Hi, the machine builders we supply keep asking for a six-axis collaborative arm that they can sell with their own machines for loading and unloading parts. It should come on a wheeled stand, so an operator can roll it from one machine to the next. Some customers will take the arm off and bolt it into their own frame. Plan on 1,000 a year.

It has to carry 6 kg, gripper included, with the load's centre about 50 mm in front of the tool face. It must reach 800 mm from the base axis with the tool pointing down, and repeat within ±0.05 mm. I want at least 130°/s at base and shoulder, 170°/s at the elbow and 220°/s at the wrist. Joints should turn 300° either way; 140° will do at the elbow. People work right beside it, so it must notice a bump and stop, have no cables outside the links, and stay up with its load if the power goes. It needs IP54. Keep the arm under 20 kg, so two people can lift it off, and everything together under 70 kg. The stand has to pass a 900 mm doorway and put the arm's mounting face 450 to 600 mm above the floor. It isn't fixed to the floor, and must not tip on a 10° slope with full load at full reach.

Customers' frames have four M8 on a 132 mm circle, with two 6 mm dowels opposite each other on the same circle. Tools fit ISO 9409-1-50-4-M6 and plug into an 8-pin M8 socket: 24 V at 2 A, two inputs, two outputs, RS-485. Our existing controller gives 48 V DC behind a 10 A breaker, plus CAN, through one cable. Aim for about 250 W in normal work.

## Design

## What the load asks of each joint

The worst pose is the arm stretched out level. I choose an upper arm of 418 mm and a forearm of 398 mm, with the tool axis 98 mm beyond the first wrist axis and the tool face 89 mm from the second. With the tool down this reaches 418 + 398 + 98 = 914 mm. At the 800 mm asked for, with the wrist at shoulder height, the elbow is still bent by some 60°, well clear of the stretched pose, where an arm moves badly.

With the load 50 mm in front of the tool face, its lever is 986 mm at the shoulder, 568 mm at the elbow and 170 mm at the first wrist joint. Six kilograms give 58, 33 and 10 Nm. The links add an estimated 53, 20 and 1.6 Nm, so the totals are about 111, 53 and 11.6 Nm.

## Three joint sizes

One joint size throughout would be simplest to stock. But a shoulder joint weighs about 3.6 kg and a wrist joint 1.4 kg. Three large ones in the wrist would add 6.6 kg at about 0.86 m, or 56 Nm, and take the shoulder to some 167 Nm. Its reducer bears a mean of 140 Nm. So I use three sizes: one for base and shoulder, one for the elbow, one for the three wrist joints.

| Joint | Needed, Nm | Reducer rated / mean limit / peak | Motor, continuous at joint |
|---|---|---|---|
| Shoulder | 111 | 87 / 140 / 204 | 117 |
| Elbow | 53 | 52 / 64 / 107 | 61 |
| First wrist | 11.6 | 10 / 14 / 36 | 19 |

The base turns about a vertical axis and carries little steady torque; it shares the shoulder's module. The second wrist joint has a 139 mm lever, so 8.2 Nm from the load. The third turns the load about its own axis.

## A joint with a hole through it

A planetary gear with only one arc minute of backlash would move the tool by 0.28 mm at full stretch. That rules it out against ±0.05 mm, so each joint has a 100:1 strain wave reducer. Its crossed roller bearing runs round the flexible cup; placed in front of the cup, it would lengthen the large joint by about 15 mm.

The motors are frameless, with a hollow rotor. A thin tube on the output flange runs back through it to the cap end. It carries the wires and a second encoder ring, so the drive reads the joint itself as well as the motor. The front rotor bearing is clamped and takes the gear's thrust; the rear one floats under a wave washer.

## Staying up when the power goes

A friction brake that holds 2.5 Nm on two faces at 16 mm radius, with a friction of 0.3, needs a spring of about 260 N, and a magnet that beats it. I block the rotor instead. A small spring lifts a steel block into the path of a star-shaped lever, and a solenoid that moves 2.5 mm pushes it clear against half a newton.

The lever is clamped on a bronze collar by disc springs and slips at 250, 125 and 30 Nm at the three joint sizes, over twice the steady load. This limits the shock in the gear when a running motor is caught. But the first two values lie above the reducers' repeated peaks of 204 and 107 Nm, so the reducers' limit for rare shocks has to be checked, or the clutches set lower. At 250 Nm the block feels 2.5 Nm / 30.5 mm = 82 N. The price is play: the rotor can turn 90° before an arm meets the block, 180° in the wrist. That is 0.9° and 1.8° at the joint.

## Links that unscrew

Links meet in keyed spigots held by a ring of radial countersunk screws under a rubber band. A bolted flange would need ears or access from inside. At the large seam the 204 Nm peak loads the worst of 18 M4 screws with 2 × 204 / (18 × 0.049) = 460 N, and a motor caught at 250 Nm with 567 N. The clamped faces must carry this by friction; the preload that it takes, and whether an M4 gives it, have to be worked out.

The arm tubes narrow to a waist of Ø76 and Ø58 with 4.5 mm walls. At the upper waist the peak moment gives only about 12 MPa, and a caught motor 15 MPa, against a fatigue strength of some 60 MPa for A356-T6, so strength is not what sets the wall.

## Wires through every turn

Slip rings would allow endless turning, but six of them add length and contacts that wear. The brief asks for 300° each way, so wires can do it. A bus of 48 V, earth and CAN runs from the controller through all the boards in seven lengths. In each cap it coils three quarters round the axis before entering the tube, so a wrist's turn is shared by about 200 mm of wire. Software limits guard the wires; there are no hard stops. Both encoders read the same again after a full turn of the joint, so the drives must also store which turn it is in, even through a power cut. One 9 mm cable enters the base through a gland.

## A stand that resists tipping

The feet form a square whose nearest edge lies 380 / √2 − 16 = 253 mm from the column's axis. The wheels can swivel inward, until their nearest edge is 380 / √2 − 36 = 233 mm out. Arm, load and stand weigh about 70.5 kg. At full reach their common centre lies about 0.16 m out, and a 10° slope adds 0.05 m, which makes 0.21 m. A Ø800 ring with its casters at a 350 mm radius would be 3 kg lighter, but its centre would lie at 0.22 m and its wheels' edge at 211 mm: it would tip. A 12 mm plate would save 9 kg and bring the centre to 0.24 m: on its wheels the stand would tip too. A solid disc in the chosen 15.88 mm plate weighs 72 kg by itself. So the foot is a Ø860 ring with four spokes, about 37 kg, on four levelling casters, with a Ø108 steel column and two handles. Between the casters its edge is cut back to four flats, 395 mm from the axis: a full round would also catch the third wrist joint when the arm folds down beside the stand. The tool end can still strike the ring there, with the upper arm level, the forearm hanging and the tool turned toward the column. Over the casters the edge stays round, 430 mm from the axis, and once the base has turned, the third wrist joint can strike it too. So on this stand the controller's limits must keep arm and tool clear of ring and column.

## How the pieces are made

Nine castings per arm make 9,000 a year. They are A356, gravity die cast round sand cores, because the rooms inside are wider than their mouths or turn a corner. Seats and spigots are machined afterwards. Milling them from solid would leave those rooms hard to reach with a cutter.

The base, the output and tool flanges, the bearing covers and the bearing plates are turned from 6061-T6 and anodised. Rotor shafts are 42CrMo4, hardened and ground. Caps, rims and cable brackets are injection moulded, with draft. The stand ring is laser-cut; the column is welded first, then faced and drilled.

Reducers, motors, bearings, seals, solenoids, casters and the tool socket are bought.

## Assembly and service

Each joint is built on the bench, rotor first, then reducer, flange, brake, encoders and board. Upper arm, shoulder and base joint are also screwed together there, so that a straight driver reaches every screw. The arm then grows upward from the base. Caps go on last.

For service, four M2 screws free a cap. With bracket, encoder nut, hub and two more screws off, the board lifts out. With the cap off, the brake's plunger can be pressed by hand.

## Check against the brief

- Payload: missed. At 50 mm the first wrist joint's rating allows 5 kg (9.9 Nm). With 6 kg at full stretch the elbow is also 1 Nm over its rating, and the shoulder 24 Nm. The shoulder's motor has only 6 Nm to spare, on estimated link weights; its heat has to be measured in that pose. The first wrist joint needs a reducer rated above 11.6 Nm; whether elbow and shoulder must then grow too has to be worked out.
- Reach: met, 914 mm.
- Repeatability: to be tested. It asks for 0.003° at the shoulder.
- Speed: the joints give 150, 190 and 260°/s. On the free stand it is missed at base and shoulder: a power cut at full speed with full load would lift or skid the feet, so the controller holds these two to 40°/s with a payload. To lift that limit, the drives need stored charge to brake the arm gently before the blocks rise; its size, the longer stop and how the stop button then cuts it off from the motors have to be worked out.
- Range: met at base and wrist with ±360°, and at the elbow with ±160°. Missed at the shoulder on this stand: its joint also turns ±360°, but the elbow bend would meet the column before the upper arm hangs straight down. Question to the buyer: is that swing needed here?
- Bumps: sensed from motor current, without torque sensors; to be tested.
- Cables inside the links: met.
- Power cut: missed until the drives have that stored charge. The blocks hold the arm at rest, but the tool can first sink by up to about 30 mm at full stretch, and a hand below could be crushed. So on that charge the drives must first lift the arm, slowly and still stopping at a bump, until each lever stands just past its block; this and a cut in motion are to be tested.
- IP54: O-rings, felt and foam close the gaps; to be tested.
- Mass: 17.5 kg for the arm and 64.5 kg in all, both estimates; to be weighed.
- Doorway: met, about 882 mm across the swivelled wheels.
- Mounting height: met, 507 mm.
- Tipping at 10°: it holds by estimate, with about 40 mm to spare on its feet and only 20 mm on its wheels; both are to be tested. The arm must still be folded in before the stand is rolled, for a doorstep or a hard push adds to the slope.
- Frame pattern and tool face: met, with four holes for M8 and two for 6 mm dowels on Ø132, and four M6 on Ø50 with a Ø63 rim and a Ø31.5 recess.
- Tool socket: a board behind the tool flange makes its 24 V and signals; the 2 A is to be tested.
- Supply: the controller caps the bus at 10 A; 250 W is to be tested.

Two more points stay open. Near full stretch the shoulder reducer works above its rating, though below its mean limit, which costs gear life; how much must be calculated for the customers' cycles, and a larger reducer chosen if too little is left. The wires in shoulder and wrist bend tightly at the ends of travel, so the harnesses are service parts. How many turns they last is to be tested; if too few, the coils need more room.

Open points, not yet in the model that follows:

- Needed before its release: wrist reducer, stored charge, shoulder gear life, clutch setting and seam preload.
- Needed before the stand is released: the buyer's answer on the shoulder.

design.py (build123d, millimetres) builds the pieces and their assembly, and ends with product, the parts list, where each made piece names the folder of its shop programs. Its other words: bodies: what moves as one, the first standing still; joins: how the copies of a body hold; joints: a tree, each at 0 in the pose drawn; holds_by: the pair that keeps a setting, or hand, or load; stops: copies that meet at the end of a range; couples: gears, screws, belts and cables; springs: their two ends; order: each copy with the way it comes from, and how far; show: about six seconds of the product at work; carries: the load of its use; yearly: how many are made in a year; spec: the ratings, loads, sizes and flows of such a product; drives: what moves each axis; tools: tool points with their payload; unit: two parts of one bought reducer or screw; harnesses: wires and cables with their ends, holds and runs, cut to length. Part 1 of 3:

FILE: design.py
from dataclasses import dataclass
from math import asin, cos, pi, radians, sin, tan

from build123d import *


SHOULDER_HEIGHT, UPPER_ARM, FOREARM, WRIST_SIDE, WRIST_RISE, TOOL_REACH = 96, 418, 398, 122, 98, 89
STAND_TURN, SHOULDER_LEAN, ELBOW_BEND, WRIST_TURN = -36, 3, 90, 3
ELBOW_RANGE, RATIO = 160, 100

# ---- Screws: pitch and clearance hole by thread
PITCH = {2: 0.4, 2.5: 0.45, 3: 0.5, 4: 0.7, 5: 0.8, 6: 1, 8: 1.25}
CLEAR = {2: 2.4, 2.5: 2.9, 3: 3.4, 4: 4.5, 5: 5.5, 6: 6.6, 8: 9}
HEAD, SUNK = {2.5: 5.6, 3: 6.72, 4: 7.5}, 0.2  # countersunk heads, ISO 10642 and at M4 DIN 965; how far they lie under a round face
LEAD_IN = 0.5
SLIP, SNUG, EASY = 0.01, 0.02, 0.04  # play a side: an H7/g6 pilot, an H7/g6 spigot, a slide
BOND, PRESS = 0.025, 0.008  # a side: play of a bonded seat, grip of an N7 seat
DOWEL_GRIP, DOWEL_PLAY = 0.02, 0.2  # across: a hub dowel's grip in the flange, and its play in the reducer, which retaining compound fills

# ---- Seams: a keyed spigot in a collar, with a ring of radial screws under a rubber band
COLLAR, COLLAR_WALL, SPIGOT_WALL = 10.5, 4, 11
BAND_WIDTH, ARM_BAND, WIDE_BAND, BAND_WALL, BAND_GRIP, SEAM_RING = 8, 9, 10, 1, 0.4, 1.5
SEAM_SCREW_LENGTH, SEAM_THREAD = 10, 7.3  # the holes are blind
SCREW_IN, STEP_IN = {3: 5.5, 4: 5.9}, {3: 7.5, 4: 8.5}  # by thread: from the collar's end to the screws, and to the step in its bore
KEY, KEY_IN, KEY_OUT, KEYWAY_LENGTH, KEYWAY_DEPTH, KEYWAY_ROUND = 3, 2.2, 1.2, 4.2, 1.8, 0.8  # a pin clocks each seam
LAP, DUST_GAP, LIP_GAP = 2, 1.35, 0.4  # the collar runs under the next housing's lip
SOFT_SHEET, FELT_WIDTH = 1.5, 2  # foam is squeezed by a third; soft felt of 0.18 g/cm3 by a tenth
NOSE, NOSE_STEP, CORD_AT = 3.5, 0.5, 1.8  # the spigot's nose is smaller, so that its O-ring passes the screw holes untouched
TIP_GAP = 0.2  # an arm tube seats on its shoulder alone: its tips stay off the sockets' floors
CORD, CORD_GROOVE, CORD_DEPTH = 1, 1.4, 0.75  # squeezed by a quarter

# ---- What all joints share; heights count from the top of the bearing plate
WALL, CAP_LIP = 3.5, 9
GEAR_FRONT, INNER_SEAL_AT, END_TURNS, PLATE, PLATE_LIP = 3.5, 8.5, 3, 4.5, 0.8  # the first two count from the housing's front
FLANGE_BACK, CUP_ROOM, CUP_BOSS = GEAR_FRONT - 1, 1, 2  # the cup flexes in its room, and its boss holds the diaphragm off the floor
SHAFT_SEAL, SEAL_STOP, BEARING_LIP, ROTOR_GAP = 4, 1, 1.5, 0.5
COVER, COVER_FLANGE, COVER_NIP, COVER_CORD_AT, COVER_ANGLES = SHAFT_SEAL + SEAL_STOP, 2.4, 0.2, 3.6, (45, 135, 225, 315)
STAR_AT, STAR, STAR_ARM, STAR_GAP = 1.8, 1.9, 5, 0.4
WASHER_STRIP, WASHER_ROOM, WASHER_FREE = 0.25, 1.2, 2.2  # pressed by 0.6 to 1.15 over all tolerances
BEARING_TOP = -PLATE_LIP - WASHER_ROOM
DISC_CONE, DISC_LEFT, SHIM, NOSE_END, TAIL_END, TAIL_WIDTH = 0.35, 0.2, 0.3, 2.5, 10.7, 4
DRIVE_PIN, DRIVE_PIN_AT, DRIVE_PIN_OUT, DRIVE_SLOT, COLLAR_GAP = 2, -0.8, 1.5, 2.2, 0.5
CIRCLIPS = {25: (1.2, 23.9), 22: (1.2, 21), 17: (1, 16.2), 16: (1, 15.2)}  # DIN 471: thickness and groove by shaft
STANDOFF, STUD, BOARD, RING_NUT, RING_NUT_PITCH = 14, 3.5, 1.6, 2, 0.5
CHIP_GAP, ENCODER_RING, RING_PILOT = 1.4, 1, 0.6  # 0.4 of air over each encoder chip
GAP_SHIM = 0.6  # picked from 0.1 to 1.1 in steps of 0.05: it sets the joint encoder's air gap within 0.05
HUB_WASHER_ROOM, HUB_WASHER_FREE = WASHER_STRIP + RING_NUT_PITCH, 1.6  # the nut is run down until the washer is flat, and backed off a turn
HUB_FOOT, HUB_WALL, HUB_PLATE, SET_SCREW, SET_SCREW_AT = 8.1, 0.8, 1.3, 2, 9.7
MOTOR_RING_AT, JOINT_RING_AT = STANDOFF - CHIP_GAP - ENCODER_RING, STANDOFF + BOARD + CHIP_GAP
BEAD, BEAD_AT, BEAD_WIDTH = 0.3, 2.8, 1.3  # on the grommets
BLOCK_D, BLOCK_FOOT, BLOCK, BLOCK_NECK, BLOCK_TOP, BLOCK_VENT, STROKE = 8, -2.2, 1.2, 4, 6.5, 2.5, 2.5
BLOCK_SLOT, BLOCK_SLOT_DEPTH = 1.3, 0.8  # for a 1.2 mm screwdriver
MAGNET_BASE, MAGNET_SPIGOT, MAGNET_SPIGOT_END, MAGNET_SLOT_AT = (11, 20), 10, -2, 2.1
MAGNET_DEPTH, MAGNET, MAGNET_HEIGHT, MAGNET_FEET, MAGNET_EAR, MAGNET_SCREW, SPRING = 11, 10, 16, 7.5, 11, 2, 5.5
PLUNGER, POLE_AT, POLE_CONE, POLE_GAP = 4.5, 13, 2.5, 0.3
PUSH_ROD = 2.5  # plain and non-magnetic: it passes the pole's bore from above, and the stop block seats on its end
SPRING_SEAT = BLOCK_TOP + STROKE + MAGNET_HEIGHT
SPRING_D, SPRING_WIRE, SPRING_COILS, SPRING_FREE = 5.6, 0.35, 7, 9.5  # 0.2 N braked, five times the weight it lifts; 0.5 N released
BRIDGE_Y, BRIDGE_PITCH = -22.2, 12  # the large board's three half bridges
PAD, PAD_PRINT, PAD_Y, PAD_ROOM = (8, 9, 2.5), (3.6, 1), BRIDGE_Y - 1, 2.3  # a soft pad under each; 2 K/W through the three, and 1 K/W on to the housing
HEAT_LENGTH, HEAT_FOOT, HEAT_STEP = 2 * BRIDGE_PITCH + PAD[0], (29.5, 35), 8
BRACKET_LEG, BRACKET_PLATE, BRACKET_BAR, BRACKET_ARM, FLANGE_POST = 8.5, 2, 5.5, 3.6, 30
TIE_NECK, TIE_NOTCH, TIE_HEAD, TIE_TAPER = 3.5, 1.4, (2.4, 7, 1.5), 0.6  # a 2.5 mm cable tie lies in each neck, between two shoulders
TIE_POST = BRACKET_PLATE + TIE_NECK
INNER_SCREW, PLATE_THREAD, RIM_SCREW, RIM_THREAD = 2.5, 7, 2, 4.5
STANDOFF_ANGLES, PLATE_ANGLES, LEAD_ANGLE, LEAD_SLOT = (45, 225, 135, 315), (15, 105, 238, 302), -20, 7

# ---- Caps
RIM_WIDTH, RIM_HEIGHT, CAP_CROWN = 5, 6, 1.5
GASKET, GASKET_WEB, GASKET_NOTCH, RIM_FOOT, RIM_PAD, RIM_ANGLES = 1, 3.2, 5, 1.5, 4.2, (45, 135, 225, 315)
CAP_WALL, CAP_SKIRT = 1.6, 2
GATE_FLAT = 0.5  # on the cap's edge: the gate's stub stays clear of the rim


@dataclass(frozen=True)
class Seam:
    r: float  # outside
    screws: int  # their friction alone bears the peak moment: 460 to 490 N on the worst M4, 280 N on the worst M3
    thread: int

    groove = property(lambda s: s.r - BAND_WALL)
    bore = property(lambda s: s.groove - COLLAR_WALL)
    felt = property(lambda s: (s.groove - FELT_WIDTH, s.groove))
    step = property(lambda s: STEP_IN[s.thread])
    depth = property(lambda s: s.step + NOSE)
    tube_tip = property(lambda s: s.depth - TIP_GAP)
    angles = property(lambda s: [(k + 0.5) * 360 / s.screws for k in range(s.screws)])


@dataclass(frozen=True)
class Core:
    """Shaft, bearings, brake and board; the two larger joint sizes share them. Radii"""
    name: str
    bearing: str
    journal: float
    race: float
    seat: float
    width: float
    cam_hub: float  # the shaft seal runs on it
    seal: float
    seal_width: float  # of the inner seal
    nose: float
    tail_bearing: str
    tail_seat: float
    discs: tuple  # the slip clutch's disc springs: inner and outer radius, thickness
    shim: float
    arms: int  # of the brake lever
    tube: float
    tube_end: float
    tube_bore: float
    eye: float  # of the cable bracket; the data plug passes it
    coil: float  # of the bus's turn round the axis, over the bracket
    bundle: float
    encoder: tuple  # the ring's bore and rim, and the line between its two tracks
    brake: float
    board: float
    board_flat: float

    middle = property(lambda c: c.journal + 1.5)
    lip = property(lambda c: c.cam_hub + 1.5)
    boss = property(lambda c: c.seat + 2.5)
    cover_spigot = property(lambda c: c.seat + 2)
    cover_circle = property(lambda c: c.seat + 4.5)
    cover = property(lambda c: c.seat + 8.3)
    bore = property(lambda c: c.tube + 0.5)
    spout = property(lambda c: c.bore + 1)
    inner_seal = property(lambda c: c.spout + 3)
    flats = property(lambda c: c.nose - 0.6)
    shaft_flats = property(lambda c: c.flats - EASY)
    sleeve = property(lambda c: c.tube_end + HUB_WALL)
    hub_washer = property(lambda c: (c.tube_end + 0.1, c.tube_end + 1.6))
    board_hole = property(lambda c: c.sleeve + 0.7)
    posts = property(lambda c: c.board - 3.5)
    tie = property(lambda c: (c.board_flat + 3, 4))


@dataclass(frozen=True)
class Size:
    """A joint size. Its frame: z along the axis from the housing's front face to the cap, x along the branch."""
    name: str
    r: float
    length: float
    slant: float
    branch_z: float
    mouth: float
    seam: Seam
    core: Core  # this and what follows
    gear_r: float
    web: float  # the reducer's seat ends here
    pitch_r: float
    cup: float  # the long cup, from its boss to the back of the rigid ring; the cam's hub stands out 5 further
    cup_boss: float
    face: float  # of the rigid ring
    roller: float
    gear_screws: tuple  # count, thread, length
    hub_screws: tuple  # count, thread, length, radius
    stator_r: float
    stack: float
    rotor_r: float
    disc_count: int  # nested disc springs on the brake lever
    posts: tuple = ()  # angles of tie posts on the output flange

    cup_at = property(lambda s: s.web - s.cup)
    hub_face = property(lambda s: s.cup_at - s.hub_screws[1])
    recess = property(lambda s: s.cup_at - s.hub_screws[2])
    dowel_seat = property(lambda s: s.hub_screws[1] - DOWEL_GRIP)
    dowel_hole = property(lambda s: s.hub_screws[1] + DOWEL_PLAY)
    gear_circle = property(lambda s: s.gear_r - s.gear_screws[1] - 0.5)
    gear_seat = property(lambda s: s.web + 2 * s.gear_screws[1] - s.gear_screws[2])
    gear_thread = property(lambda s: 2 * s.gear_screws[1] + 1.5)
    gear_cord = property(lambda s: 2 * s.pitch_r + 11)
    roller_r = property(lambda s: s.pitch_r + 2 + s.roller)
    roller_at = property(lambda s: s.gear_seat + s.roller)
    roller_end = property(lambda s: s.roller_at + s.roller + 1.5)
    pocket = property(lambda s: (s.pilot + 0.5, s.roller_r + 0.5))
    teeth = property(lambda s: s.web - s.face)
    nose_clip = property(lambda s: s.teeth - CIRCLIPS[2 * s.core.nose][0])
    pilot = property(lambda s: s.core.tube + 0.5)
    front_bearing = property(lambda s: s.web + COVER)
    shoulder = property(lambda s: s.front_bearing + s.core.width)
    boss_top = property(lambda s: s.shoulder + BEARING_LIP)
    stack_at = property(lambda s: s.boss_top + ROTOR_GAP)
    floor = property(lambda s: s.stack_at - END_TURNS - 1)
    ledge = property(lambda s: s.stack_at + s.stack + END_TURNS + 2)
    deck = property(lambda s: s.ledge + PLATE)
    rear_bearing = property(lambda s: s.deck + BEARING_TOP - s.core.width)
    clip_at = property(lambda s: s.deck + STAR_AT + STAR + s.disc_count * s.core.discs[2] + DISC_LEFT + SHIM)
    tail_at = property(lambda s: s.deck + TAIL_END - TAIL_WIDTH)
    board_top = property(lambda s: s.deck + STANDOFF + BOARD)
    hub_top = property(lambda s: s.deck + JOINT_RING_AT + ENCODER_RING + HUB_PLATE)
    tube_top = property(lambda s: s.hub_top + HUB_WASHER_ROOM + RING_NUT)
    bracket_top = property(lambda s: s.board_top + BRACKET_LEG + BRACKET_PLATE)
    plate_circle = property(lambda s: s.mouth - 3)
    lead_circle = property(lambda s: s.stator_r - 4)
    rim_circle = property(lambda s: s.mouth + 2.7)
    gasket = property(lambda s: (s.mouth - 1.6, s.mouth + RIM_WIDTH - 0.2))
    cap_r = property(lambda s: s.mouth - 2)
    cap_face = property(lambda s: Pos(0, 0, s.length) * Rot(0, -s.slant, 0))


@dataclass(frozen=True)
class Housing:
    size: Size
    branch: Seam
    reach: float  # from the axis to the end of the branch
    line: float = 0  # where a fine seam runs round the barrel

    end = property(lambda h: Location(Plane((h.reach, 0, h.size.branch_z), x_dir=(0, 0, 1), z_dir=(1, 0, 0))))


LARGE_SEAM, ELBOW_SEAM, ARM_SEAM, BEND_SEAM = Seam(54, 18, 4), Seam(46.5, 12, 4), Seam(41.5, 12, 4), Seam(37.5, 12, 4)
FOREARM_SEAM, WRIST_SEAM = Seam(32, 12, 3), Seam(37.5, 8, 3)
LARGE = Core("large", "6805", journal=12.5, race=14.4, seat=18.5, width=7, cam_hub=14, seal=17.5, seal_width=4, nose=11, tail_bearing="6702", tail_seat=10.5,
             discs=(12.75, 19.8, 0.5), shim=17.5, arms=4, tube=8.5, tube_end=7.5, tube_bore=6, eye=4, encoder=(9.75, 17, 13.5),
             coil=15, bundle=2.3, brake=30.5, board=39, board_flat=33)
SMALL = Core("small", "6803", journal=8.5, race=9.95, seat=13, width=5, cam_hub=10, seal=13, seal_width=3, nose=8, tail_bearing="6700", tail_seat=7.5,
             discs=(8.65, 13.85, 0.4), shim=12, arms=2, tube=5.5, tube_end=5, tube_bore=4, eye=3.2, encoder=(7.5, 14.5, 11.25),
             coil=12, bundle=1.6, brake=23, board=30, board_flat=24)
SIZE_25 = Size("25", r=55, length=124, slant=11, branch_z=59, mouth=45, seam=LARGE_SEAM, core=LARGE, gear_r=49, web=37.5,
               pitch_r=32, cup=34, cup_boss=20, face=10, roller=3.5,
               gear_screws=(16, 4, 35), hub_screws=(8, 5, 10, 28), stator_r=38, stack=25, rotor_r=21.5, disc_count=5)
SIZE_20 = Size("20", r=47, length=103, slant=8, branch_z=49, mouth=40, seam=ELBOW_SEAM, core=LARGE, gear_r=41, web=30.5,
               pitch_r=25.5, cup=29, cup_boss=16, face=8, roller=3.5,
               gear_screws=(16, 3, 25), hub_screws=(8, 4, 10, 22.5), stator_r=34, stack=13, rotor_r=20, disc_count=3, posts=(202.5,))
SIZE_14 = Size("14", r=38, length=93, slant=6, branch_z=50, mouth=31, seam=WRIST_SEAM, core=SMALL, gear_r=32, web=25.5,
               pitch_r=18, cup=23.5, cup_boss=11.5, face=7, roller=2.5,
               gear_screws=(8, 3, 25), hub_screws=(6, 3, 6, 16), stator_r=25, stack=12, rotor_r=14.5, disc_count=1)
BASE_HOUSING = Housing(SIZE_25, LARGE_SEAM, 69)
ELBOW_HOUSING = Housing(SIZE_20, ARM_SEAM, 66)
WRIST_1_HOUSING = Housing(SIZE_14, FOREARM_SEAM, 52)
WRIST_2_HOUSING = Housing(SIZE_14, WRIST_SEAM, WRIST_RISE - SIZE_14.branch_z + LAP)
WRIST_3_HOUSING = Housing(SIZE_14, WRIST_SEAM, WRIST_2_HOUSING.reach, line=66)
LINE_DEPTH, LINE_ARC = 0.5, 160

# ---- Links: (radius, distance from the joint's axis) at each tube's foot, waist and head
TUBE_WALL = 4.5
UPPER_ARM_ROWS = [(LARGE_SEAM.r, BASE_HOUSING.reach), (38, 250), (ARM_SEAM.r, UPPER_ARM - ELBOW_HOUSING.reach)]
BEND_DROP = (BASE_HOUSING.reach - LAP + SIZE_25.branch_z - SIZE_20.branch_z) - (WRIST_SIDE - WRIST_RISE)
BEND_THROAT = BEND_DROP + LAP - COLLAR - BEND_SEAM.r
BEND_REACH = ELBOW_SEAM.r + BEND_THROAT + COLLAR
BEND_WALLS = [8.5, 8, 5.5, 4, 4, 4, 5.5, 8, 8.5]  # thicker toward both sockets
BEND_END = Location(Plane((BEND_REACH, 0, -BEND_DROP), x_dir=(0, 0, 1), z_dir=(1, 0, 0)))
FOREARM_ROWS = [(BEND_SEAM.r, BEND_REACH), (29, 235), (FOREARM_SEAM.r, FOREARM - WRIST_1_HOUSING.reach)]
# Each tube: its rows, its two seams, and the angle between their keys
UPPER_ARM_TUBE, FOREARM_TUBE = (UPPER_ARM_ROWS, LARGE_SEAM, ARM_SEAM, 0), (FOREARM_ROWS, BEND_SEAM, FOREARM_SEAM, 180)

# ---- Base
BASE_R, BASE_RIM, BASE_FLARE, BASE_FLOOR, BASE_ROOM = 75, 11, 24, 8.5, 46
BASE_TOP = SHOULDER_HEIGHT - SIZE_25.branch_z + LAP
BASE_CIRCLE, BASE_BOLT, BASE_SPOT, BASE_DOWEL, DOWEL_ANGLES = 66, 8, 15, 6, (90, 270)
DOWEL_LENGTH, DOWEL_IN, DOWEL_SEAT = 16, 10, BASE_DOWEL - 0.01  # pressed into the column's head
DOWEL_HOLE, DOWEL_SLOT, DOWEL_SLOT_DEPTH = BASE_DOWEL + 2 * SLIP, 8, 7  # under the base one dowel slides into a hole, the other into a radial slot
GLAND_AT, GLAND_Z, GLAND_NOTCH, GLAND_ROUND, GLAND_THREAD, CABLE_D = 55, 14, 32, 5, 16, 9
GLAND_WELL_AT, GLAND_WELL = (36, 0, 5), 18  # in the floor, where the gland's thread runs out
FERRITE_D, FERRITE_LENGTH, FERRITE_OUT, FERRITE_DROP = 34, 44, 170, 256
CABLE_WAY = [[122, -507, 12], [81, -460, 70], [38, -402, 112], [3, -334, 113], [12, -265, 119], [64, -190, 150], [120, -125, 190]]  # floor, ring, ferrite
EARTH_AT, EARTH_SCREW, EARTH_THREAD, EARTH_LUG = ((-25, -22), (-5, -34)), 3, 5.7, 0.8

# ---- Tool end; the face is ISO 9409-1-50-4-M6
TOOL_PILOT, TOOL_PILOT_LENGTH, TOOL_RECESS, TOOL_RECESS_DEPTH, TOOL_CIRCLE, TOOL_THREAD, TOOL_DEPTH = 31.5, 7, 15.75, 6, 25, 6, 8
TOOL_FACE = SIZE_14.branch_z - TOOL_REACH
TOOL_BODY_END = TOOL_FACE + TOOL_PILOT_LENGTH
TOOL_FLAT, TOOL_FLAT_TOP, TOOL_SOCKET_Z, TOOL_SCREW_Z = 35.3, LAP - COLLAR + 0.5, -14.5, -24  # the flat runs out under the band
SOCKET_RING, SOCKET_THREAD = 1.5, 9  # on its sealing ring the socket's hexagon stands above the band's seat, free for a socket spanner
SOCKET_FRONT, SOCKET_COUPLING, SOCKET_DEPTH, SOCKET_SLEEVE, SOCKET_INSERT = 5, 4, 7, 6.6, 5.3  # IEC 61076-2-104, female, M8 x 1
TOOL_SCREW_ANGLES = [67.5 + 45 * k for k in range(6)]
TOOL_SHOULDER, TOOL_ROOM, TOOL_POCKET, TOOL_FLOOR, TOOL_NOSE = -19.3, 29, 26.5, -26.5, -22.3
TOOL_CORD = (TOOL_PILOT - NOSE_STEP, -20.8)
TOOL_WELL, TOOL_STEP, TOOL_SCREW_THREAD = 24.3, -21.9, 4.8
TOOL_BOARD_R, TOOL_POSTS, TOOL_POST, TOOL_POST_ANGLES = 25, 21, 5, (90, 180, 270)
TOOL_TIE_AT, TOOL_TIE_SPAN, TOOL_TIE_HOLE = -12, 7, 3  # two holes in the board for the bus's cable tie
TOOL_PAD, TOOL_PAD_AT, TOOL_PAD_PRINT = (12, 9, 5.5), (6.3, -13), (5, 2.5)  # a soft pad leads the 24 V converter's heat into the flange

# ---- Stand
RING_R, RING_RIM, RING, SPOKE, WINDOW_ROUND, HUB_ROUND = 430, 95, 15.88, 70, 55, 60  # 5/8 inch plate: it stands at 10 degrees with 6 kg at full reach
RING_EDGE = 0.5  # all cut edges are broken, for hands, cable and powder
RING_FLAT = 395  # from the axis to the flats between the casters, which clear the third wrist joint; over the casters the controller's limits must
CASTER_CIRCLE, CASTER_HEIGHT, CASTER_PLATE, CASTER_HOLES, CASTER_TOP = 380, 91, 73, 58, 6
CASTER_NECK, CASTER_LIFT = 5, 9  # the feet are wound down, and the wheels hang free
CASTER_TURNS, WHEEL_R, WHEEL_WIDTH, WHEEL_AT, FOOT_AT = (130, 100, 195, 130), 25, 24, -36, 16
HANDLE_HOLES, HANDLE_HEIGHT, HANDLE_WIDTH, HANDLE_SEAT = 128, 32, 18, 9
COLUMN_R, COLUMN_WALL, COLUMN_HEIGHT, COLUMN_FLANGE, COLUMN_SEAT, COLUMN_SCREWS = 54, 4, 400, 12, 3, 8
STAND_SCREW = 6
RING_TOP = CASTER_HEIGHT + RING

# ---- Wiring: the nets on each plug from pin 1 on, with their wires' colours
POWER, DATA = {"+48V": "red", "GND": "black", "PE": "green-yellow"}, {"CANH": "white", "CANL": "blue"}
# Amps in each length of the bus, with all drives beyond it at rated torque and full speed; the controller keeps the sum to 10 A
BUS_AMPS = {"Base": 10, "Shoulder": 10, "Upper arm": 9.1, "Forearm": 4.6, "Wrist 1": 3.5, "Wrist 2": 2.3, "Tool": 1.1}
TOOL_PINS = {"RS485A": "white", "RS485B": "brown", "IN1": "green", "IN0": "yellow", "+24V": "grey", "OUT1": "pink", "OUT0": "blue", "GND": "red"}

UP = (Align.CENTER, Align.CENTER, Align.MIN)
DOWN = (Align.CENTER, Align.CENTER, Align.MAX)


# ---- Sketches and patterns
def chamfered(points):
    """An outline of (r, z) corners; a third value breaks that corner by so much."""
    out = []
    for k, (r, z, *edge) in enumerate(points):
        if not edge:
            out.append((r, z))
            continue
        for other in (points[k - 1], points[(k + 1) % len(points)]):
            step = (Vector(other[:2]) - Vector(r, z)).normalized() * edge[0]
            out.append((r + step.X, z + step.Y))
    return out


def half_section(points):
    with BuildSketch(Plane.XZ) as sketch:
        Polygon(*chamfered(points), align=None)
    return sketch.sketch


def ring_section(inner, outer, low, high):
    return half_section([(inner, low), (outer, low), (outer, high), (inner, high)])


def cord_groove(r, z):
    """For an O-ring in a spigot that sits in a bore of radius r."""
    return ring_section(r - CORD_DEPTH, r, z - CORD_GROOVE / 2, z + CORD_GROOVE / 2)


def circle_of(r, angles, z=0):
    return [Rot(0, 0, a) * Pos(r, 0, z) for a in angles]


def evenly(count, first=0):
    return [first + 360 * k / count for k in range(count)]


def radial(r, angles, z):
    """Places on a cylinder, each with its z pointing outward."""
    return [place * Rot(0, 90, 0) for place in circle_of(r, angles, z)]


def seam_places(seam, r):
    """The screws of a seam, from the collar's end face; the collar lies below it."""
    return radial(r, seam.angles, -SCREW_IN[seam.thread])


def tapped(places, d, depth):
    """Plain holes that go down from each place."""
    with BuildPart() as holes:
        with Locations(*places), Locations((0, 0, 0.5)):
            Cylinder(d / 2, depth + 0.5, align=DOWN)
    return holes.part


def countersunk(places, thread, depth):
    r, top = CLEAR[thread] / 2, HEAD[thread] / 2 + SUNK
    with BuildPart() as hole:
        revolve(half_section([(0, -depth), (r, -depth), (r, r - top), (top + 0.1, 0.1), (0, 0.1)]), Axis.Z)
    return [place * hole.part for place in places]


def seam_holes(seam, z=0):
    return countersunk([Pos(0, 0, z) * place for place in seam_places(seam, seam.groove)], seam.thread, COLLAR_WALL + 1)


def collar_outline(seam):
    """The socket side of a seam, with its end face at z = 0."""
    return [(seam.bore - 3, -COLLAR - 0.5), (seam.groove, -COLLAR - 0.5), (seam.groove, 0), (seam.bore - 3, 0)]


def collar(seam):
    with BuildPart() as part:
        revolve(half_section(collar_outline(seam)), Axis.Z)
    return part.part


def socket_outline(seam, z=0):
    """The stepped bore of a collar that ends at z, from its mouth to its floor."""
    nose = seam.bore - NOSE_STEP
    return [(seam.bore, z, LEAD_IN), (seam.bore, z - seam.step), (nose, z - seam.step - NOSE_STEP), (nose, z - seam.depth)]


def spigot_outline(seam, z, way, length):
    """From the collar's end at z to the tip of the spigot."""
    r, step, end = seam.bore - SNUG, z + way * (seam.step - 0.2), z + way * length
    return [(r, z), (r, step), (r - NOSE_STEP, step + way * NOSE_STEP), (r - NOSE_STEP, end - way * 0.3), (r - NOSE_STEP - 0.3, end)]


def seam_cord(seam, z, way):
    return seam.bore - NOSE_STEP, z + way * (seam.step + CORD_AT)


def key_place(seam, z, way, angle=0):
    return radial(seam.bore, [angle], z + way * KEY_IN)[0]


def keyway(seam, z=0):
    with BuildPart() as way:
        with BuildSketch(Plane.XY.offset(z + 1)), Locations((seam.bore, 0)):
            RectangleRounded(2 * KEYWAY_DEPTH, KEY + 2 * SLIP, KEYWAY_ROUND)
        extrude(amount=-KEYWAY_LENGTH - 1)
    return way.part


def socket(seam):
    """What is bored, milled and drilled out of a collar."""
    with BuildPart() as room:
        mouth = [(0, LEAD_IN), (seam.bore + 2 * LEAD_IN, LEAD_IN), (seam.bore, -LEAD_IN)]
        revolve(half_section([*mouth, *socket_outline(seam)[1:], (0, -seam.depth)]), Axis.Z)
        add(seam_holes(seam))
        add(keyway(seam))
    return room.part


# ---- Housings
def branch_blend(h):
    """The branch flows from its round end into the barrel: a loft through saddle-shaped rings."""
    s, rb, count, rings = h.size, h.branch.r, 32, [[] for _ in range(7)]
    above = min(9, s.length + s.r * tan(radians(s.slant)) - 1.3 * (s.r - s.mouth - RIM_WIDTH) - s.branch_z - rb - 1)
    below = min(9, s.branch_z - rb - 1)
    for k in range(count):
        a = 2 * pi * (k + 2) / count
        wrap = min(asin(rb / s.r) + 0.35, 1.6) * sin(a)
        normal = Vector(cos(wrap), sin(wrap), 0)
        spread = rb + (above + below) / 2 + (above - below) / 2 * cos(a)
        start = Vector(h.reach - COLLAR, rb * sin(a), rb * cos(a))
        end = normal * (s.r - 0.15) + Vector(0, 0, spread * cos(a) * (1 + 0.15 * sin(a) ** 2))
        chord = end - start
        flow = Edge.make_bezier(start, start + Vector(chord.X / 2, 0, 0), end - (chord - normal * chord.dot(normal)) / 2, end)
        for i, ring in enumerate(rings):
            ring.append(flow @ (i / (len(rings) - 1)))
    rings.append([Vector(-s.r / 4, p.Y / 2, p.Z / 2) for p in rings[-1]])
    wires = [Wire([Edge.make_spline(ring, periodic=True, parameters=list(range(count + 1)))]) for ring in rings]
    faces = [Face(wires[0]), *Shell.make_loft(wires[:-1]).faces(), *Shell.make_loft(wires[-2:], ruled=True).faces(), Face(wires[-1])]
    return Pos(0, 0, s.branch_z) * Solid(Shell(faces))


def housing_skin(h):
    s = h.size
    with BuildPart() as skin:
        Cylinder(s.r, s.length + s.r / 2, align=UP, rotation=(0, 0, 180))
        split(bisect_by=Plane(s.cap_face), keep=Keep.BOTTOM)
        fillet(skin.edges().sort_by(Axis.Z)[-1], s.r - s.mouth - RIM_WIDTH)
        add(branch_blend(h))
    return skin.part


def housing_chamber(h):
    """The cored room round the board and in the branch"""
    s, sleeve = h.size, h.size.web + 3 * h.size.gear_screws[1] + 3
    with BuildPart() as rear:
        with Locations((0, 0, s.ledge + 1.5)):
            Cylinder(s.r - WALL, s.length, align=UP, rotation=(0, 0, 180))
        split(bisect_by=Plane(s.cap_face).offset(-CAP_LIP), keep=Keep.BOTTOM)
        fillet(rear.edges().filter_by(GeomType.LINE, reverse=True), 2)
    with BuildPart() as room:
        with BuildSketch(Plane(h.end)):
            Circle(h.branch.bore - 3)
        extrude(amount=round(0.6 * s.r) - h.reach)
        revolve(half_section([(0, 0), (s.gear_r + 3, 0), (s.gear_r + 3, sleeve), (s.mouth + 1, sleeve + 4, 1.5), (s.mouth + 1, s.length),
                              (0, s.length)]), Axis.Z, mode=Mode.SUBTRACT)
        add(rear.part)
    return room.part


def motor_floor(s):
    """The cored trough for the stator's end turns, round the front bearing's boss"""
    return [(s.core.boss, s.floor, LEAD_IN), (s.stator_r - 1.5, s.floor, 1)]


def housing_bores(s):
    """Lip, reducer seat, cover seat, bearing seat with its shoulder toward the motor, stator seat and mouth"""
    c, lip, step, mouth = s.core, s.seam.groove + LIP_GAP, s.web + COVER_FLANGE + COVER_NIP, s.front_bearing + COVER_NIP
    trough = motor_floor(s)
    return [(0, -1), (lip, -1), (lip, LAP + DUST_GAP), (s.gear_r, LAP + DUST_GAP, LEAD_IN), (s.gear_r, s.web),
            (c.cover + LIP_GAP, s.web), (c.cover + LIP_GAP, step), (c.cover_spigot, step, 0.3), (c.cover_spigot, mouth),
            (c.seat - PRESS, mouth, 0.3), (c.seat - PRESS, s.shoulder), (c.lip, s.shoulder), (c.lip, s.boss_top), (c.boss, s.boss_top),
            *trough, (trough[1][0], s.stack_at),
            (s.stator_r, s.stack_at), (s.stator_r, s.ledge, 0.3), (s.mouth, s.ledge), (s.mouth, s.length + s.r), (0, s.length + s.r)]


def seam_line(h):
    r = h.size.r
    vee = half_section([(r - LINE_DEPTH, h.line), (r + LINE_DEPTH, h.line - 2 * LINE_DEPTH), (r + LINE_DEPTH, h.line + 2 * LINE_DEPTH)])
    with BuildPart() as line:
        revolve(Rot(0, 0, 180 - LINE_ARC / 2) * vee, Axis.Z, LINE_ARC)
    return line.part


def gear_places(s, z):
    return circle_of(s.gear_circle, evenly(s.gear_screws[0], 180 / s.gear_screws[0]), z)


def cover_places(c, z):
    """The bearing cover's screws, which go in from the reducer's side."""
    return [place * Rot(180, 0, 0) for place in circle_of(c.cover_circle, COVER_ANGLES, z)]


def make_housing(h):
    s = h.size
    with BuildPart() as housing:
        add(housing_skin(h))
        add(h.end * collar(h.branch))
        add(housing_chamber(h), mode=Mode.SUBTRACT)
        revolve(half_section(housing_bores(s)), Axis.Z, mode=Mode.SUBTRACT)
        add(h.end * socket(h.branch), mode=Mode.SUBTRACT)
        add(tapped([p * Rot(180, 0, 0) for p in gear_places(s, s.web)], s.gear_screws[1], s.gear_thread), mode=Mode.SUBTRACT)
        add(tapped(cover_places(s.core, s.web), INNER_SCREW, s.floor - s.web + 1), mode=Mode.SUBTRACT)
        add(tapped(circle_of(s.plate_circle, PLATE_ANGLES, s.ledge), INNER_SCREW, PLATE_THREAD), mode=Mode.SUBTRACT)
        add(s.cap_face * tapped(circle_of(s.rim_circle, RIM_ANGLES), RIM_SCREW, RIM_THREAD), mode=Mode.SUBTRACT)
        if h.line:
            add(seam_line(h), mode=Mode.SUBTRACT)
    return housing.part


# ---- Links
def tube_inside(rows, low, high):
    """The cored bore of an arm tube: its flowing middle, and the corners at its two thick ends"""
    (r0, z0), (waist, z), (r1, z1) = rows
    middle = [(r0 - TUBE_WALL - 2, z0 + 12), (waist - TUBE_WALL, z), (r1 - TUBE_WALL - 1, z1 - 12)]
    a, b = low.bore - SPIGOT_WALL, high.bore - SPIGOT_WALL
    return middle, [(a, z0 + 2), (a, z0 - low.tube_tip)], [(b, z1 - 2), (b, z1 + high.tube_tip)]


def tube_screws(rows, low, high):
    """Places and thread at each end."""
    return [(radial(seam.bore, seam.angles, z + way * SCREW_IN[seam.thread]), seam.thread) for seam, z, way in ((low, rows[0][1], -1), (high, rows[-1][1], 1))]


def tube_cords(rows, low, high):
    return [seam_cord(low, rows[0][1], -1), seam_cord(high, rows[-1][1], 1)]


def tube_keys(rows, low, high, turn):
    return [key_place(low, rows[0][1], -1), key_place(high, rows[-1][1], 1, turn)]


def arm_tube(rows, low, high, turn):
    middle, foot, head = tube_inside(rows, low, high)
    with BuildPart() as tube:
        with BuildSketch(Plane.XZ):
            with BuildLine():
                for low_end, waist, high_end in (rows, middle):
                    TangentArc(waist, low_end, tangent=(0, -1))
                    TangentArc(waist, high_end, tangent=(0, 1))
                Polyline(rows[0], *spigot_outline(low, rows[0][1], -1, low.tube_tip), *foot[::-1], middle[0])
                Polyline(rows[-1], *spigot_outline(high, rows[-1][1], 1, high.tube_tip), *head[::-1], middle[-1])
            make_face()
        revolve(axis=Axis.Z)
        for cord in tube_cords(rows, low, high):
            revolve(cord_groove(*cord), Axis.Z, mode=Mode.SUBTRACT)
        for screws in tube_screws(rows, low, high):
            add(tapped(*screws, SEAM_THREAD), mode=Mode.SUBTRACT)
        add(tapped(tube_keys(rows, low, high, turn), KEY, 2 * KEY - KEY_OUT), mode=Mode.SUBTRACT)
    return tube.part


def make_upper_arm():
    return arm_tube(*UPPER_ARM_TUBE)


def make_forearm():
    return arm_tube(*FOREARM_TUBE)


def bend_section(angle):
    """Place and radius of the elbow bend, so many degrees round its throat."""
    r = ELBOW_SEAM.r + (BEND_SEAM.r - ELBOW_SEAM.r) * sin(radians(angle)) ** 2
    return Pos(BEND_REACH - COLLAR, 0, LAP - COLLAR) * Rot(0, -angle, 0) * Pos(-BEND_THROAT - r, 0), r


def bend_body(walls):
    """A quarter turn that narrows from the elbow to the forearm, each section smaller by its wall."""
    with BuildPart() as body:
        for k, wall in enumerate(walls):
            section, r = bend_section(90 * k / (len(walls) - 1))
            with BuildSketch(Plane(section)):
                Circle(r - wall)
        loft()
    return body.part


def make_elbow_bend():
    with BuildPart() as bend:
        add(bend_body([0] * len(BEND_WALLS)))
        for end, seam in ((Pos(0, 0, LAP), ELBOW_SEAM), (BEND_END, BEND_SEAM)):
            add(end * collar(seam))
            add(end * socket(seam), mode=Mode.SUBTRACT)
        add(bend_body(BEND_WALLS), mode=Mode.SUBTRACT)
    return bend.part


def make_band(seam, width):
    with BuildPart() as band:
        revolve(half_section([(seam.groove - BAND_GRIP, 0), (seam.r, 0, 0.3), (seam.r, width, 0.3), (seam.groove - BAND_GRIP, width)]), Axis.Z)
    return band.part


# ---- Base
def base_outline():
    """From the top of the flare, over the collar and through the inside, round to the flare's foot."""
    seam = LARGE_SEAM
    return chamfered([(seam.r, BASE_TOP - COLLAR), (seam.groove, BASE_TOP - COLLAR), (seam.groove, BASE_TOP), *socket_outline(seam, BASE_TOP),
                      (BASE_ROOM, BASE_TOP - seam.depth), (BASE_ROOM, BASE_FLOOR), (0, BASE_FLOOR), (0, 0),
                      (BASE_R, 0, 1), (BASE_R, BASE_RIM - 1), (BASE_R - 1, BASE_RIM)])


def earth_places(z=0):
    return [Pos(*at, BASE_FLOOR + z) for at in EARTH_AT]


def make_base():
    outline = base_outline()
    with BuildPart() as base:
        with BuildSketch(Plane.XZ):
            with BuildLine():
                Polyline(*outline)
                RadiusArc(outline[-1], outline[0], BASE_FLARE)
            make_face()
        revolve(axis=Axis.Z)
        with Locations(*circle_of(BASE_CIRCLE, evenly(4, 45), BASE_RIM)):
            Cylinder(BASE_SPOT / 2, BASE_TOP, align=UP, mode=Mode.SUBTRACT)
            Hole(CLEAR[BASE_BOLT] / 2)
        with Locations(*circle_of(BASE_CIRCLE, DOWEL_ANGLES)):
            Hole(DOWEL_HOLE / 2)
        with BuildSketch(), Locations(*circle_of(BASE_CIRCLE, DOWEL_ANGLES[1:])):
            SlotOverall(DOWEL_SLOT, DOWEL_HOLE)
        extrude(amount=DOWEL_SLOT_DEPTH, mode=Mode.SUBTRACT)
        with BuildSketch():
            with Locations((GLAND_AT + GLAND_NOTCH / 2, 0)):
                RectangleRounded(GLAND_NOTCH, GLAND_NOTCH, GLAND_ROUND)
        extrude(amount=BASE_TOP, mode=Mode.SUBTRACT)
        add(tapped(radial(GLAND_AT, [0], GLAND_Z), GLAND_THREAD, GLAND_AT - BASE_ROOM + 4), mode=Mode.SUBTRACT)
        with Locations(GLAND_WELL_AT):
            Cylinder(GLAND_WELL / 2, BASE_FLOOR, align=UP, mode=Mode.SUBTRACT)
        add(seam_holes(LARGE_SEAM, BASE_TOP), mode=Mode.SUBTRACT)
        add(keyway(LARGE_SEAM, BASE_TOP), mode=Mode.SUBTRACT)
        add(tapped(earth_places(), EARTH_SCREW, EARTH_THREAD), mode=Mode.SUBTRACT)
    return base.part


# ---- Tool end
def tool_body_outline():
    seam = WRIST_SEAM
    return [(TOOL_PILOT, TOOL_BODY_END, LEAD_IN), (seam.r, TOOL_BODY_END, 1.5), (seam.r, LAP - COLLAR), (seam.groove, LAP - COLLAR), (seam.groove, LAP),
            *socket_outline(seam, LAP), (TOOL_ROOM, LAP - seam.depth), (TOOL_ROOM, TOOL_SHOULDER), (TOOL_PILOT - NOSE_STEP, TOOL_SHOULDER),
            (TOOL_PILOT - NOSE_STEP, TOOL_NOSE + NOSE_STEP), (TOOL_PILOT, TOOL_NOSE)]


def make_tool_body():
    seam = WRIST_SEAM
    with BuildPart() as body:
        revolve(half_section(tool_body_outline()), Axis.Z)
        with Locations((TOOL_FLAT + 5, 0, TOOL_FLAT_TOP)):
            Box(10, seam.r, TOOL_REACH, align=DOWN, mode=Mode.SUBTRACT)
        add(seam_holes(seam, LAP), mode=Mode.SUBTRACT)
        add(keyway(seam, LAP), mode=Mode.SUBTRACT)
        add(countersunk(radial(seam.r, TOOL_SCREW_ANGLES, TOOL_SCREW_Z), INNER_SCREW, seam.r - TOOL_PILOT + 1), mode=Mode.SUBTRACT)
        add(tapped(radial(TOOL_FLAT, [0], TOOL_SOCKET_Z), 8, TOOL_FLAT - TOOL_ROOM + 1), mode=Mode.SUBTRACT)  # M8 x 1 panel socket
    return body.part


def tool_flange_outline():
    r, face, step = TOOL_PILOT - SNUG, TOOL_FACE, TOOL_NOSE - 0.2
    return [(0, face + TOOL_RECESS_DEPTH), (TOOL_RECESS, face + TOOL_RECESS_DEPTH), (TOOL_RECESS, face, LEAD_IN), (r, face, 1),
            (r, step), (r - NOSE_STEP, step + NOSE_STEP), (r - NOSE_STEP, TOOL_SHOULDER, 0.3),
            (TOOL_POCKET, TOOL_SHOULDER), (TOOL_POCKET, TOOL_STEP), (TOOL_WELL, TOOL_STEP), (TOOL_WELL, TOOL_FLOOR), (0, TOOL_FLOOR)]


def make_tool_flange():
    face = Pos(0, 0, TOOL_FACE) * Rot(180, 0, 0)
    with BuildPart() as flange:
        revolve(half_section(tool_flange_outline()), Axis.Z)
        revolve(cord_groove(*TOOL_CORD), Axis.Z, mode=Mode.SUBTRACT)
        add(face * tapped(circle_of(TOOL_CIRCLE, [*evenly(4, 45), 0]), TOOL_THREAD, TOOL_DEPTH), mode=Mode.SUBTRACT)  # four M6 and the dowel hole
        add(tapped(radial(TOOL_PILOT, TOOL_SCREW_ANGLES, TOOL_SCREW_Z), INNER_SCREW, TOOL_SCREW_THREAD), mode=Mode.SUBTRACT)
        add(tapped(circle_of(TOOL_POSTS, TOOL_POST_ANGLES, TOOL_FLOOR), INNER_SCREW, TOOL_POST), mode=Mode.SUBTRACT)
    return flange.part


def make_tool_board():
    with BuildPart() as board:
        Cylinder(TOOL_BOARD_R, BOARD, align=UP)
        with Locations(*circle_of(TOOL_POSTS, TOOL_POST_ANGLES)):
            Hole(2.7 / 2)
        with Locations((TOOL_TIE_AT, 0)), GridLocations(0, TOOL_TIE_SPAN, 1, 2):
            Hole(TOOL_TIE_HOLE / 2)
    return board.part


# ---- Made pieces inside a joint
def output_flange_outline(s):
    """Its tube is centred in the cup's boss and carries the wires through the motor; the tail bearing and the joint encoder sit on its end."""
    c, spigot = s.core, spigot_outline(s.seam, LAP, -1, s.seam.depth)
    return [(c.tube_bore, s.recess), (s.seam.bore - SPIGOT_WALL, s.recess), (s.seam.bore - SPIGOT_WALL, LAP - s.seam.depth), *spigot[:0:-1],
            (spigot[0][0], FLANGE_BACK, LEAD_IN), (s.pilot - SLIP, FLANGE_BACK), (s.pilot - SLIP, INNER_SEAL_AT - 1.5), (c.tube, INNER_SEAL_AT - 1),
            (c.tube, s.tail_at), (c.tube_end - SLIP / 2, s.tail_at), (c.tube_end - SLIP / 2, s.tube_top, 0.3), (c.tube_bore, s.tube_top)]


def hub_places(s, z):
    return circle_of(s.hub_screws[3], evenly(s.hub_screws[0]), z)


def dowel_places(s, z):
    """In every second gap between the hub's screws. The pilot alone centres the flange; its dowels are bedded in the reducer's wider holes,
    so that all go in, none has backlash, and together they bear the peak torque."""
    count, _, _, r = s.hub_screws
    return circle_of(r, evenly(count // 2, 1.5 * 360 / count), z)


def post_places(s):
    return [place * Rot(180, 0, 0) for place in circle_of(s.core.tube + 5, s.posts, s.recess)]


def make_output_flange(s):
    with BuildPart() as flange:
        revolve(half_section(output_flange_outline(s)), Axis.Z)
        revolve(cord_groove(*seam_cord(s.seam, LAP, -1)), Axis.Z, mode=Mode.SUBTRACT)
        revolve(ring_section(*s.pocket, s.hub_face, GEAR_FRONT), Axis.Z, mode=Mode.SUBTRACT)  # for the nose of the reducer's output ring
        with Locations(*hub_places(s, 0)):
            Hole(CLEAR[s.hub_screws[1]] / 2)
        with Locations(*dowel_places(s, 0)):
            Hole(s.dowel_seat / 2)
        bead = s.recess + BEAD_AT
        revolve(ring_section(0, s.core.tube_bore + BEAD, bead - BEAD_WIDTH / 2, bead + BEAD_WIDTH / 2), Axis.Z, mode=Mode.SUBTRACT)
        if s.posts:
            with Locations(*post_places(s)):
                Hole(INNER_SCREW / 2)
        add(Pos(0, 0, LAP) * tapped(seam_places(s.seam, s.seam.bore), s.seam.thread, SEAM_THREAD), mode=Mode.SUBTRACT)
        add(tapped([key_place(s.seam, LAP, -1)], KEY, 2 * KEY - KEY_OUT), mode=Mode.SUBTRACT)
    return flange.part


def rotor_shaft_outline(s, stock=0):
    """Its thin spout runs in the inner grease seal. stock: what is left on the seats for grinding."""
    c, start, nose_at, step, end = s.core, INNER_SEAL_AT + 0.3, s.teeth - NOSE_END, s.deck + STAR_AT - 0.3, s.deck + TAIL_END
    spout, nose, journal, middle, tail = (r + stock for r in (c.spout, c.nose - SLIP, c.journal + PRESS / 2, c.middle - BOND, c.journal - SLIP))
    seat = s.front_bearing + COVER_NIP
    return [(c.bore, start), (c.spout - 0.4, start), (spout, start + 1), (spout, nose_at), (nose, nose_at, 0.3), (nose, seat),
            (journal - 0.25, seat), (journal, seat + 0.4), (journal, s.shoulder), (middle, s.shoulder, 0.3),
            (middle, s.rear_bearing, 0.3), (journal, s.rear_bearing), (journal, step - 0.5), (tail, step), (tail, end, 0.3),
            (c.tail_seat - stock, end, 0.3), (c.tail_seat - stock, s.tail_at - 0.4), (c.bore, s.tail_at - 0.4)]


def clip_grooves(s):
    """Radius, foot and top: one circlip keeps the wave generator on, the other the disc springs."""
    thickness, groove = CIRCLIPS[2 * s.core.journal]
    return [(CIRCLIPS[2 * s.core.nose][1] / 2, s.nose_clip, s.teeth + 0.1), (groove / 2, s.clip_at - 0.1, s.clip_at + thickness)]


def drive_pin_place(s):
    return radial(s.core.journal, [0], s.deck + DRIVE_PIN_AT)[0]


def make_rotor_shaft(s):
    c = s.core
    with BuildPart() as shaft:
        revolve(half_section(rotor_shaft_outline(s)), Axis.Z)
        for r, low, high in clip_grooves(s):
            revolve(ring_section(r, c.middle, low, high), Axis.Z, mode=Mode.SUBTRACT)
        with Locations(*circle_of(c.shaft_flats + 2, (0, 180), s.web)):  # the round nose centres the wave generator, and two flats drive it
            Box(4, 2 * c.journal, s.web, align=DOWN, mode=Mode.SUBTRACT)
        add(tapped([drive_pin_place(s)], DRIVE_PIN, c.journal), mode=Mode.SUBTRACT)
    return shaft.part


def bearing_cover_outline(c):
    spigot = c.cover_spigot - SLIP
    return [(c.lip, COVER), (c.lip, SHAFT_SEAL), (c.seal, SHAFT_SEAL), (c.seal, 0, LEAD_IN), (c.cover, 0), (c.cover, COVER_FLANGE),
            (spigot, COVER_FLANGE), (spigot, COVER, 0.3)]


def make_bearing_cover(c):
    """It clamps the front bearing's outer ring on the housing's shoulder, which locates the rotor both ways, and it carries the shaft seal."""
    with BuildPart() as cover:
        revolve(half_section(bearing_cover_outline(c)), Axis.Z)
        revolve(cord_groove(c.cover_spigot, COVER_CORD_AT), Axis.Z, mode=Mode.SUBTRACT)
        add(countersunk(cover_places(c, 0), INNER_SCREW, COVER), mode=Mode.SUBTRACT)
    return cover.part


def bearing_plate_outline(s):
    c, pilot = s.core, s.stator_r - SLIP
    return [(c.seat, s.rear_bearing, 0.3), (c.boss, s.rear_bearing), (c.boss, s.ledge - 1.5), (pilot, s.ledge - 1.5, 0.3), (pilot, s.ledge), (s.mouth - 0.5, s.ledge),
            (s.mouth - 0.5, s.deck), (c.seat - 2, s.deck), (c.seat - 2, s.deck - PLATE_LIP), (c.seat, s.deck - PLATE_LIP)]


def magnet_screws(s, z):
    return [Pos(-s.core.brake, y, z) for y in (MAGNET_FEET, -MAGNET_FEET)]


def heat_screws(c, z=0):
    """Only the large board has a heat bridge: the small one's transistors and shunts lose half a watt."""
    return [Pos(x, -sum(HEAT_FOOT) / 2, z) for x in (BRIDGE_PITCH, -BRIDGE_PITCH) if c is LARGE]


def make_bearing_plate(s):
    with BuildPart() as plate:
        revolve(half_section(bearing_plate_outline(s)), Axis.Z)
        with Locations(*circle_of(s.plate_circle, PLATE_ANGLES)):
            Hole(CLEAR[INNER_SCREW] / 2)
        with Locations(*circle_of(s.core.posts, STANDOFF_ANGLES), *heat_screws(s.core)):
            Hole(INNER_SCREW / 2)
        with Locations(*magnet_screws(s, 0)):
            Hole(MAGNET_SCREW / 2)
        with Locations((-s.core.brake, 0, s.deck + BLOCK_FOOT)):  # the pocket locates the magnet's base; its vent lets the block rise freely
            Cylinder(MAGNET_SPIGOT / 2, PLATE, align=UP, mode=Mode.SUBTRACT)
            Hole(BLOCK_VENT / 2)
        with Locations(*circle_of(s.lead_circle, [LEAD_ANGLE])):
            Hole(LEAD_SLOT / 2)
            Box(s.r, LEAD_SLOT, s.length, align=(Align.MIN, Align.CENTER, Align.MIN), mode=Mode.SUBTRACT)
    return plate.part

def heat_bridge_outline():
    """(y, z): its foot stands outside the brake lever's sweep, and its head reaches in over it, under the transistors."""
    (inner, outer), top, near, far = HEAT_FOOT, STANDOFF - PAD_ROOM, PAD_Y + PAD[1] / 2, PAD_Y - PAD[1] / 2
    roof = STAR_AT + STAR + 1
    return [(-outer, 0), (-inner, 0), (-inner, roof), (PAD_Y - 1, roof), (near, top - 2.5), (near, top), (far, top), (-inner, HEAT_STEP), (-outer, HEAT_STEP)]


def make_heat_bridge():
    with BuildPart() as bridge:
        with BuildSketch(Plane.YZ):
            Polygon(*heat_bridge_outline(), align=None)
        extrude(amount=HEAT_LENGTH / 2, both=True)
        with Locations(*heat_screws(LARGE)):
            Hole(CLEAR[INNER_SCREW] / 2)
    return bridge.part


def friction_collar_outline(c):
    """It stands on the rear bearing's inner ring and carries the brake lever."""
    bore, r = c.journal + SNUG, c.discs[1]
    return [(bore, BEARING_TOP), (c.race, BEARING_TOP), (c.race, COLLAR_GAP), (r, COLLAR_GAP), (r, STAR_AT), (bore, STAR_AT)]


def make_friction_collar(c):
    """The shaft's pin drives it by the slot in its foot, and it lifts off."""
    with BuildPart() as collar:
        revolve(half_section(friction_collar_outline(c)), Axis.Z)
        with Locations((0, 0, COLLAR_GAP)):
            Box(2 * c.discs[1], DRIVE_SLOT, PLATE, align=DOWN, mode=Mode.SUBTRACT)
    return collar.part


def make_brake_lever(c):
    """Disc springs press it on the friction collar: it holds over twice the arm's load, and slips if the block stops a running motor."""
    tip = c.brake - BLOCK_NECK / 2 - 0.5
    with BuildPart() as lever:
        with BuildSketch() as star:
            Circle(c.discs[1] + 0.7)
            for a in evenly(c.arms, 45)[:c.arms // 2]:
                Rectangle(2 * c.brake, STAR_ARM, rotation=a)
            Circle(tip, mode=Mode.INTERSECT)
            fillet([v for v in star.vertices() if Vector(v).length < tip - 1], 3)
            Circle(c.journal + 0.1, mode=Mode.SUBTRACT)
        extrude(amount=STAR)
    return lever.part


def stop_block_outline(stock=0):
    head, neck = (d / 2 - EASY + stock for d in (BLOCK_D, BLOCK_NECK))
    return [(0, BLOCK_FOOT), (head, BLOCK_FOOT, 0.3), (head, BLOCK, 0.1), (neck, BLOCK), (neck, BLOCK_TOP, 0.1), (0, BLOCK_TOP)]


def make_stop_block():
    """Screwed onto the magnet's plunger by the slot in its foot, to 0.15 N m with thread locker; head and neck both slide in the magnet's base."""
    with BuildPart() as block:
        revolve(half_section(stop_block_outline()), Axis.Z)
        add(tapped([Pos(0, 0, BLOCK_TOP)], 2, 3), mode=Mode.SUBTRACT)
        with Locations((0, 0, BLOCK_FOOT)):
            Box(BLOCK_D, BLOCK_SLOT, BLOCK_SLOT_DEPTH, align=UP, mode=Mode.SUBTRACT)
    return block.part


def make_magnet_base():
    """The lever's arms pass through its slot. Its bore backs the stop block right opposite the blow, so that nothing is bent."""
    roof = STAR_AT + STAR + STAR_GAP
    with BuildPart() as base:
        Box(*MAGNET_BASE, BLOCK_TOP + STROKE, align=UP)
        chamfer(base.edges().filter_by(Axis.Z), LEAD_IN)
        Cylinder(MAGNET_SPIGOT / 2 - SLIP, -MAGNET_SPIGOT_END, align=DOWN)
        with Locations((0, 0, roof)):
            Cylinder(BLOCK_D / 2, roof - BLOCK_FOOT, align=DOWN, mode=Mode.SUBTRACT)
            Hole(BLOCK_NECK / 2)
        with Locations((MAGNET_SLOT_AT, 0, roof)):
            Box(*MAGNET_BASE, STAR + 2 * STAR_GAP, align=(Align.MIN, Align.CENTER, Align.MAX), mode=Mode.SUBTRACT)
        with GridLocations(0, 2 * MAGNET_FEET, 1, 2):
            Hole(CLEAR[MAGNET_SCREW] / 2)
    return base.part


def motor_hub_outline(c):
    skirt, under, pilot, top = c.journal + 2 * SET_SCREW, MOTOR_RING_AT - HUB_WALL, c.encoder[0] - BOND, MOTOR_RING_AT + RING_PILOT
    return [(c.journal, HUB_FOOT, 0.3), (skirt, HUB_FOOT), (skirt, under), (c.encoder[1], under), (c.encoder[1], MOTOR_RING_AT), (pilot, MOTOR_RING_AT),
            (pilot, top), (c.board_hole, top), (c.board_hole, under), (c.journal, under)]


def set_screw_place(c):
    return radial(c.journal + 2 * SET_SCREW, [0], SET_SCREW_AT)[0]


def make_motor_hub(c):
    """A steel cap on the shaft's end, behind the motor's encoder ring; a gauge sets it square and to the air gap. The large one is locked
    through the housing's branch. The small one is bonded, so that the thin wall round the tail bearing stays round."""
    with BuildPart() as hub:
        revolve(half_section(motor_hub_outline(c)), Axis.Z)
        if c is LARGE:
            add(tapped([set_screw_place(c)], SET_SCREW, 2 * SET_SCREW + 1), mode=Mode.SUBTRACT)
    return hub.part


def joint_hub_outline(c):
    foot, back, pilot = TAIL_END + GAP_SHIM, JOINT_RING_AT + ENCODER_RING, c.encoder[0] - BOND
    return [(c.tube_end, foot), (c.sleeve, foot), (c.sleeve, back - RING_PILOT), (pilot, back - RING_PILOT), (pilot, back), (c.encoder[1], back),
            (c.encoder[1], back + HUB_PLATE), (c.tube_end, back + HUB_PLATE)]


def make_joint_hub(c):
    """The steel back of the joint's encoder ring. Its sleeve reaches through the board to the shim on the tail bearing. A wave washer
    under the nut keeps them clamped, warm or cold, with some fifty times the bearing's drag."""
    with BuildPart() as hub:
        revolve(half_section(joint_hub_outline(c)), Axis.Z)
    return hub.part


def make_brake_spring():
    with BuildPart() as spring:
        revolve(ring_section(SPRING_D / 2 - SPRING_WIRE, SPRING_D / 2, 0, SPRING), Axis.Z)
    return spring.part


def make_drive_board(c):
    with BuildPart() as board:
        with BuildSketch():
            Circle(c.board)
            Circle(c.board_hole, mode=Mode.SUBTRACT)
            with Locations((c.board_flat + 10, 0)):  # the wires come up past this flat
                Rectangle(20, 2 * c.board, mode=Mode.SUBTRACT)
            with Locations((-c.brake - 5, 0)):  # notch round the brake magnet
                RectangleRounded(MAGNET_DEPTH + 11, MAGNET + 1, 1, mode=Mode.SUBTRACT)
            with Locations(*circle_of(c.posts, STANDOFF_ANGLES)):
                Circle(2.7 / 2, mode=Mode.SUBTRACT)
        extrude(amount=BOARD)
    return board.part


def tie_post_place(c):
    """Under the end of the bracket's arm, with its x toward the wires that come up from the branch."""
    root, wires = circle_of(c.posts, STANDOFF_ANGLES, BRACKET_LEG)[0].position, Vector(*c.tie, BRACKET_LEG)
    return Location(Plane(wires, x_dir=wires - root, z_dir=(0, 0, 1))) * Pos(-4, 0)


def make_cable_bracket(c):
    """A bridge over the joint encoder. The bus from the tube coils over it and is tied in the neck of its tongue;
    the bus from the branch is tied to the post on its arm, under the post's head."""
    legs, post, width = circle_of(c.posts, STANDOFF_ANGLES[:2]), tie_post_place(c), BRACKET_BAR + 0.5
    arm = (post.position - legs[0].position - Vector(0, 0, BRACKET_LEG)).length
    with BuildPart() as bracket:
        with BuildSketch(Plane.XY.offset(BRACKET_LEG)):
            SlotCenterToCenter(2 * c.posts, width, rotation=STANDOFF_ANGLES[0])
            Circle(c.eye + 3.5)
            with Locations((-c.coil, -c.coil)):
                Rectangle(width, c.coil + TIE_NECK / 2 + BRACKET_PLATE, align=(Align.CENTER, Align.MIN))
            with Locations((-c.coil, 0)), GridLocations(width, 0, 2, 1):
                RectangleRounded(2 * TIE_NOTCH, TIE_NECK, LEAD_IN, mode=Mode.SUBTRACT)
        with BuildSketch(Plane(post)):
            Rectangle(arm, BRACKET_ARM, align=(Align.MAX, Align.CENTER))
        extrude(amount=BRACKET_PLATE)
        Hole(c.eye)
        fillet(bracket.edges(Select.LAST).filter_by(GeomType.CIRCLE).sort_by(Axis.Z)[-1], 1.5)  # the wires bend over this edge
        with BuildSketch(Plane(post)):
            Rectangle(TIE_HEAD[0] + TIE_TAPER, BRACKET_ARM)
        with BuildSketch(Plane(post).offset(TIE_POST)):
            Rectangle(TIE_HEAD[0], BRACKET_ARM + TIE_TAPER)
        loft()
        with Locations(post * Pos(0, 0, TIE_POST)):
            Box(*TIE_HEAD, align=UP)
        with Locations(*legs):
            Cone(BRACKET_BAR / 2 - 0.15, BRACKET_BAR / 2, BRACKET_LEG, align=UP)
            Cone(1.45, 1.35, BRACKET_LEG + BRACKET_PLATE, align=UP, mode=Mode.SUBTRACT)
    return bracket.part


# ---- Caps
def make_cap_gasket(s):
    with BuildPart() as gasket:
        revolve(ring_section(*s.gasket, 0, SOFT_SHEET), Axis.Z)
        with Locations(*circle_of(s.gasket[0] + GASKET_WEB, RIM_ANGLES)):  # the screws stay outside the seal
            Box(RIM_WIDTH, GASKET_NOTCH, 4 * SOFT_SHEET, align=(Align.MIN, Align.CENTER, Align.CENTER), mode=Mode.SUBTRACT)
    return gasket.part


def cap_rim_inside(s):
    """From the foot up to the ledge that the cap is bonded to."""
    catch, ledge = s.cap_r - 1.5, RIM_HEIGHT - CAP_WALL
    return [(s.mouth, 0), (s.mouth - 1, ledge - CAP_SKIRT), (catch, ledge - CAP_SKIRT), (catch, ledge)]
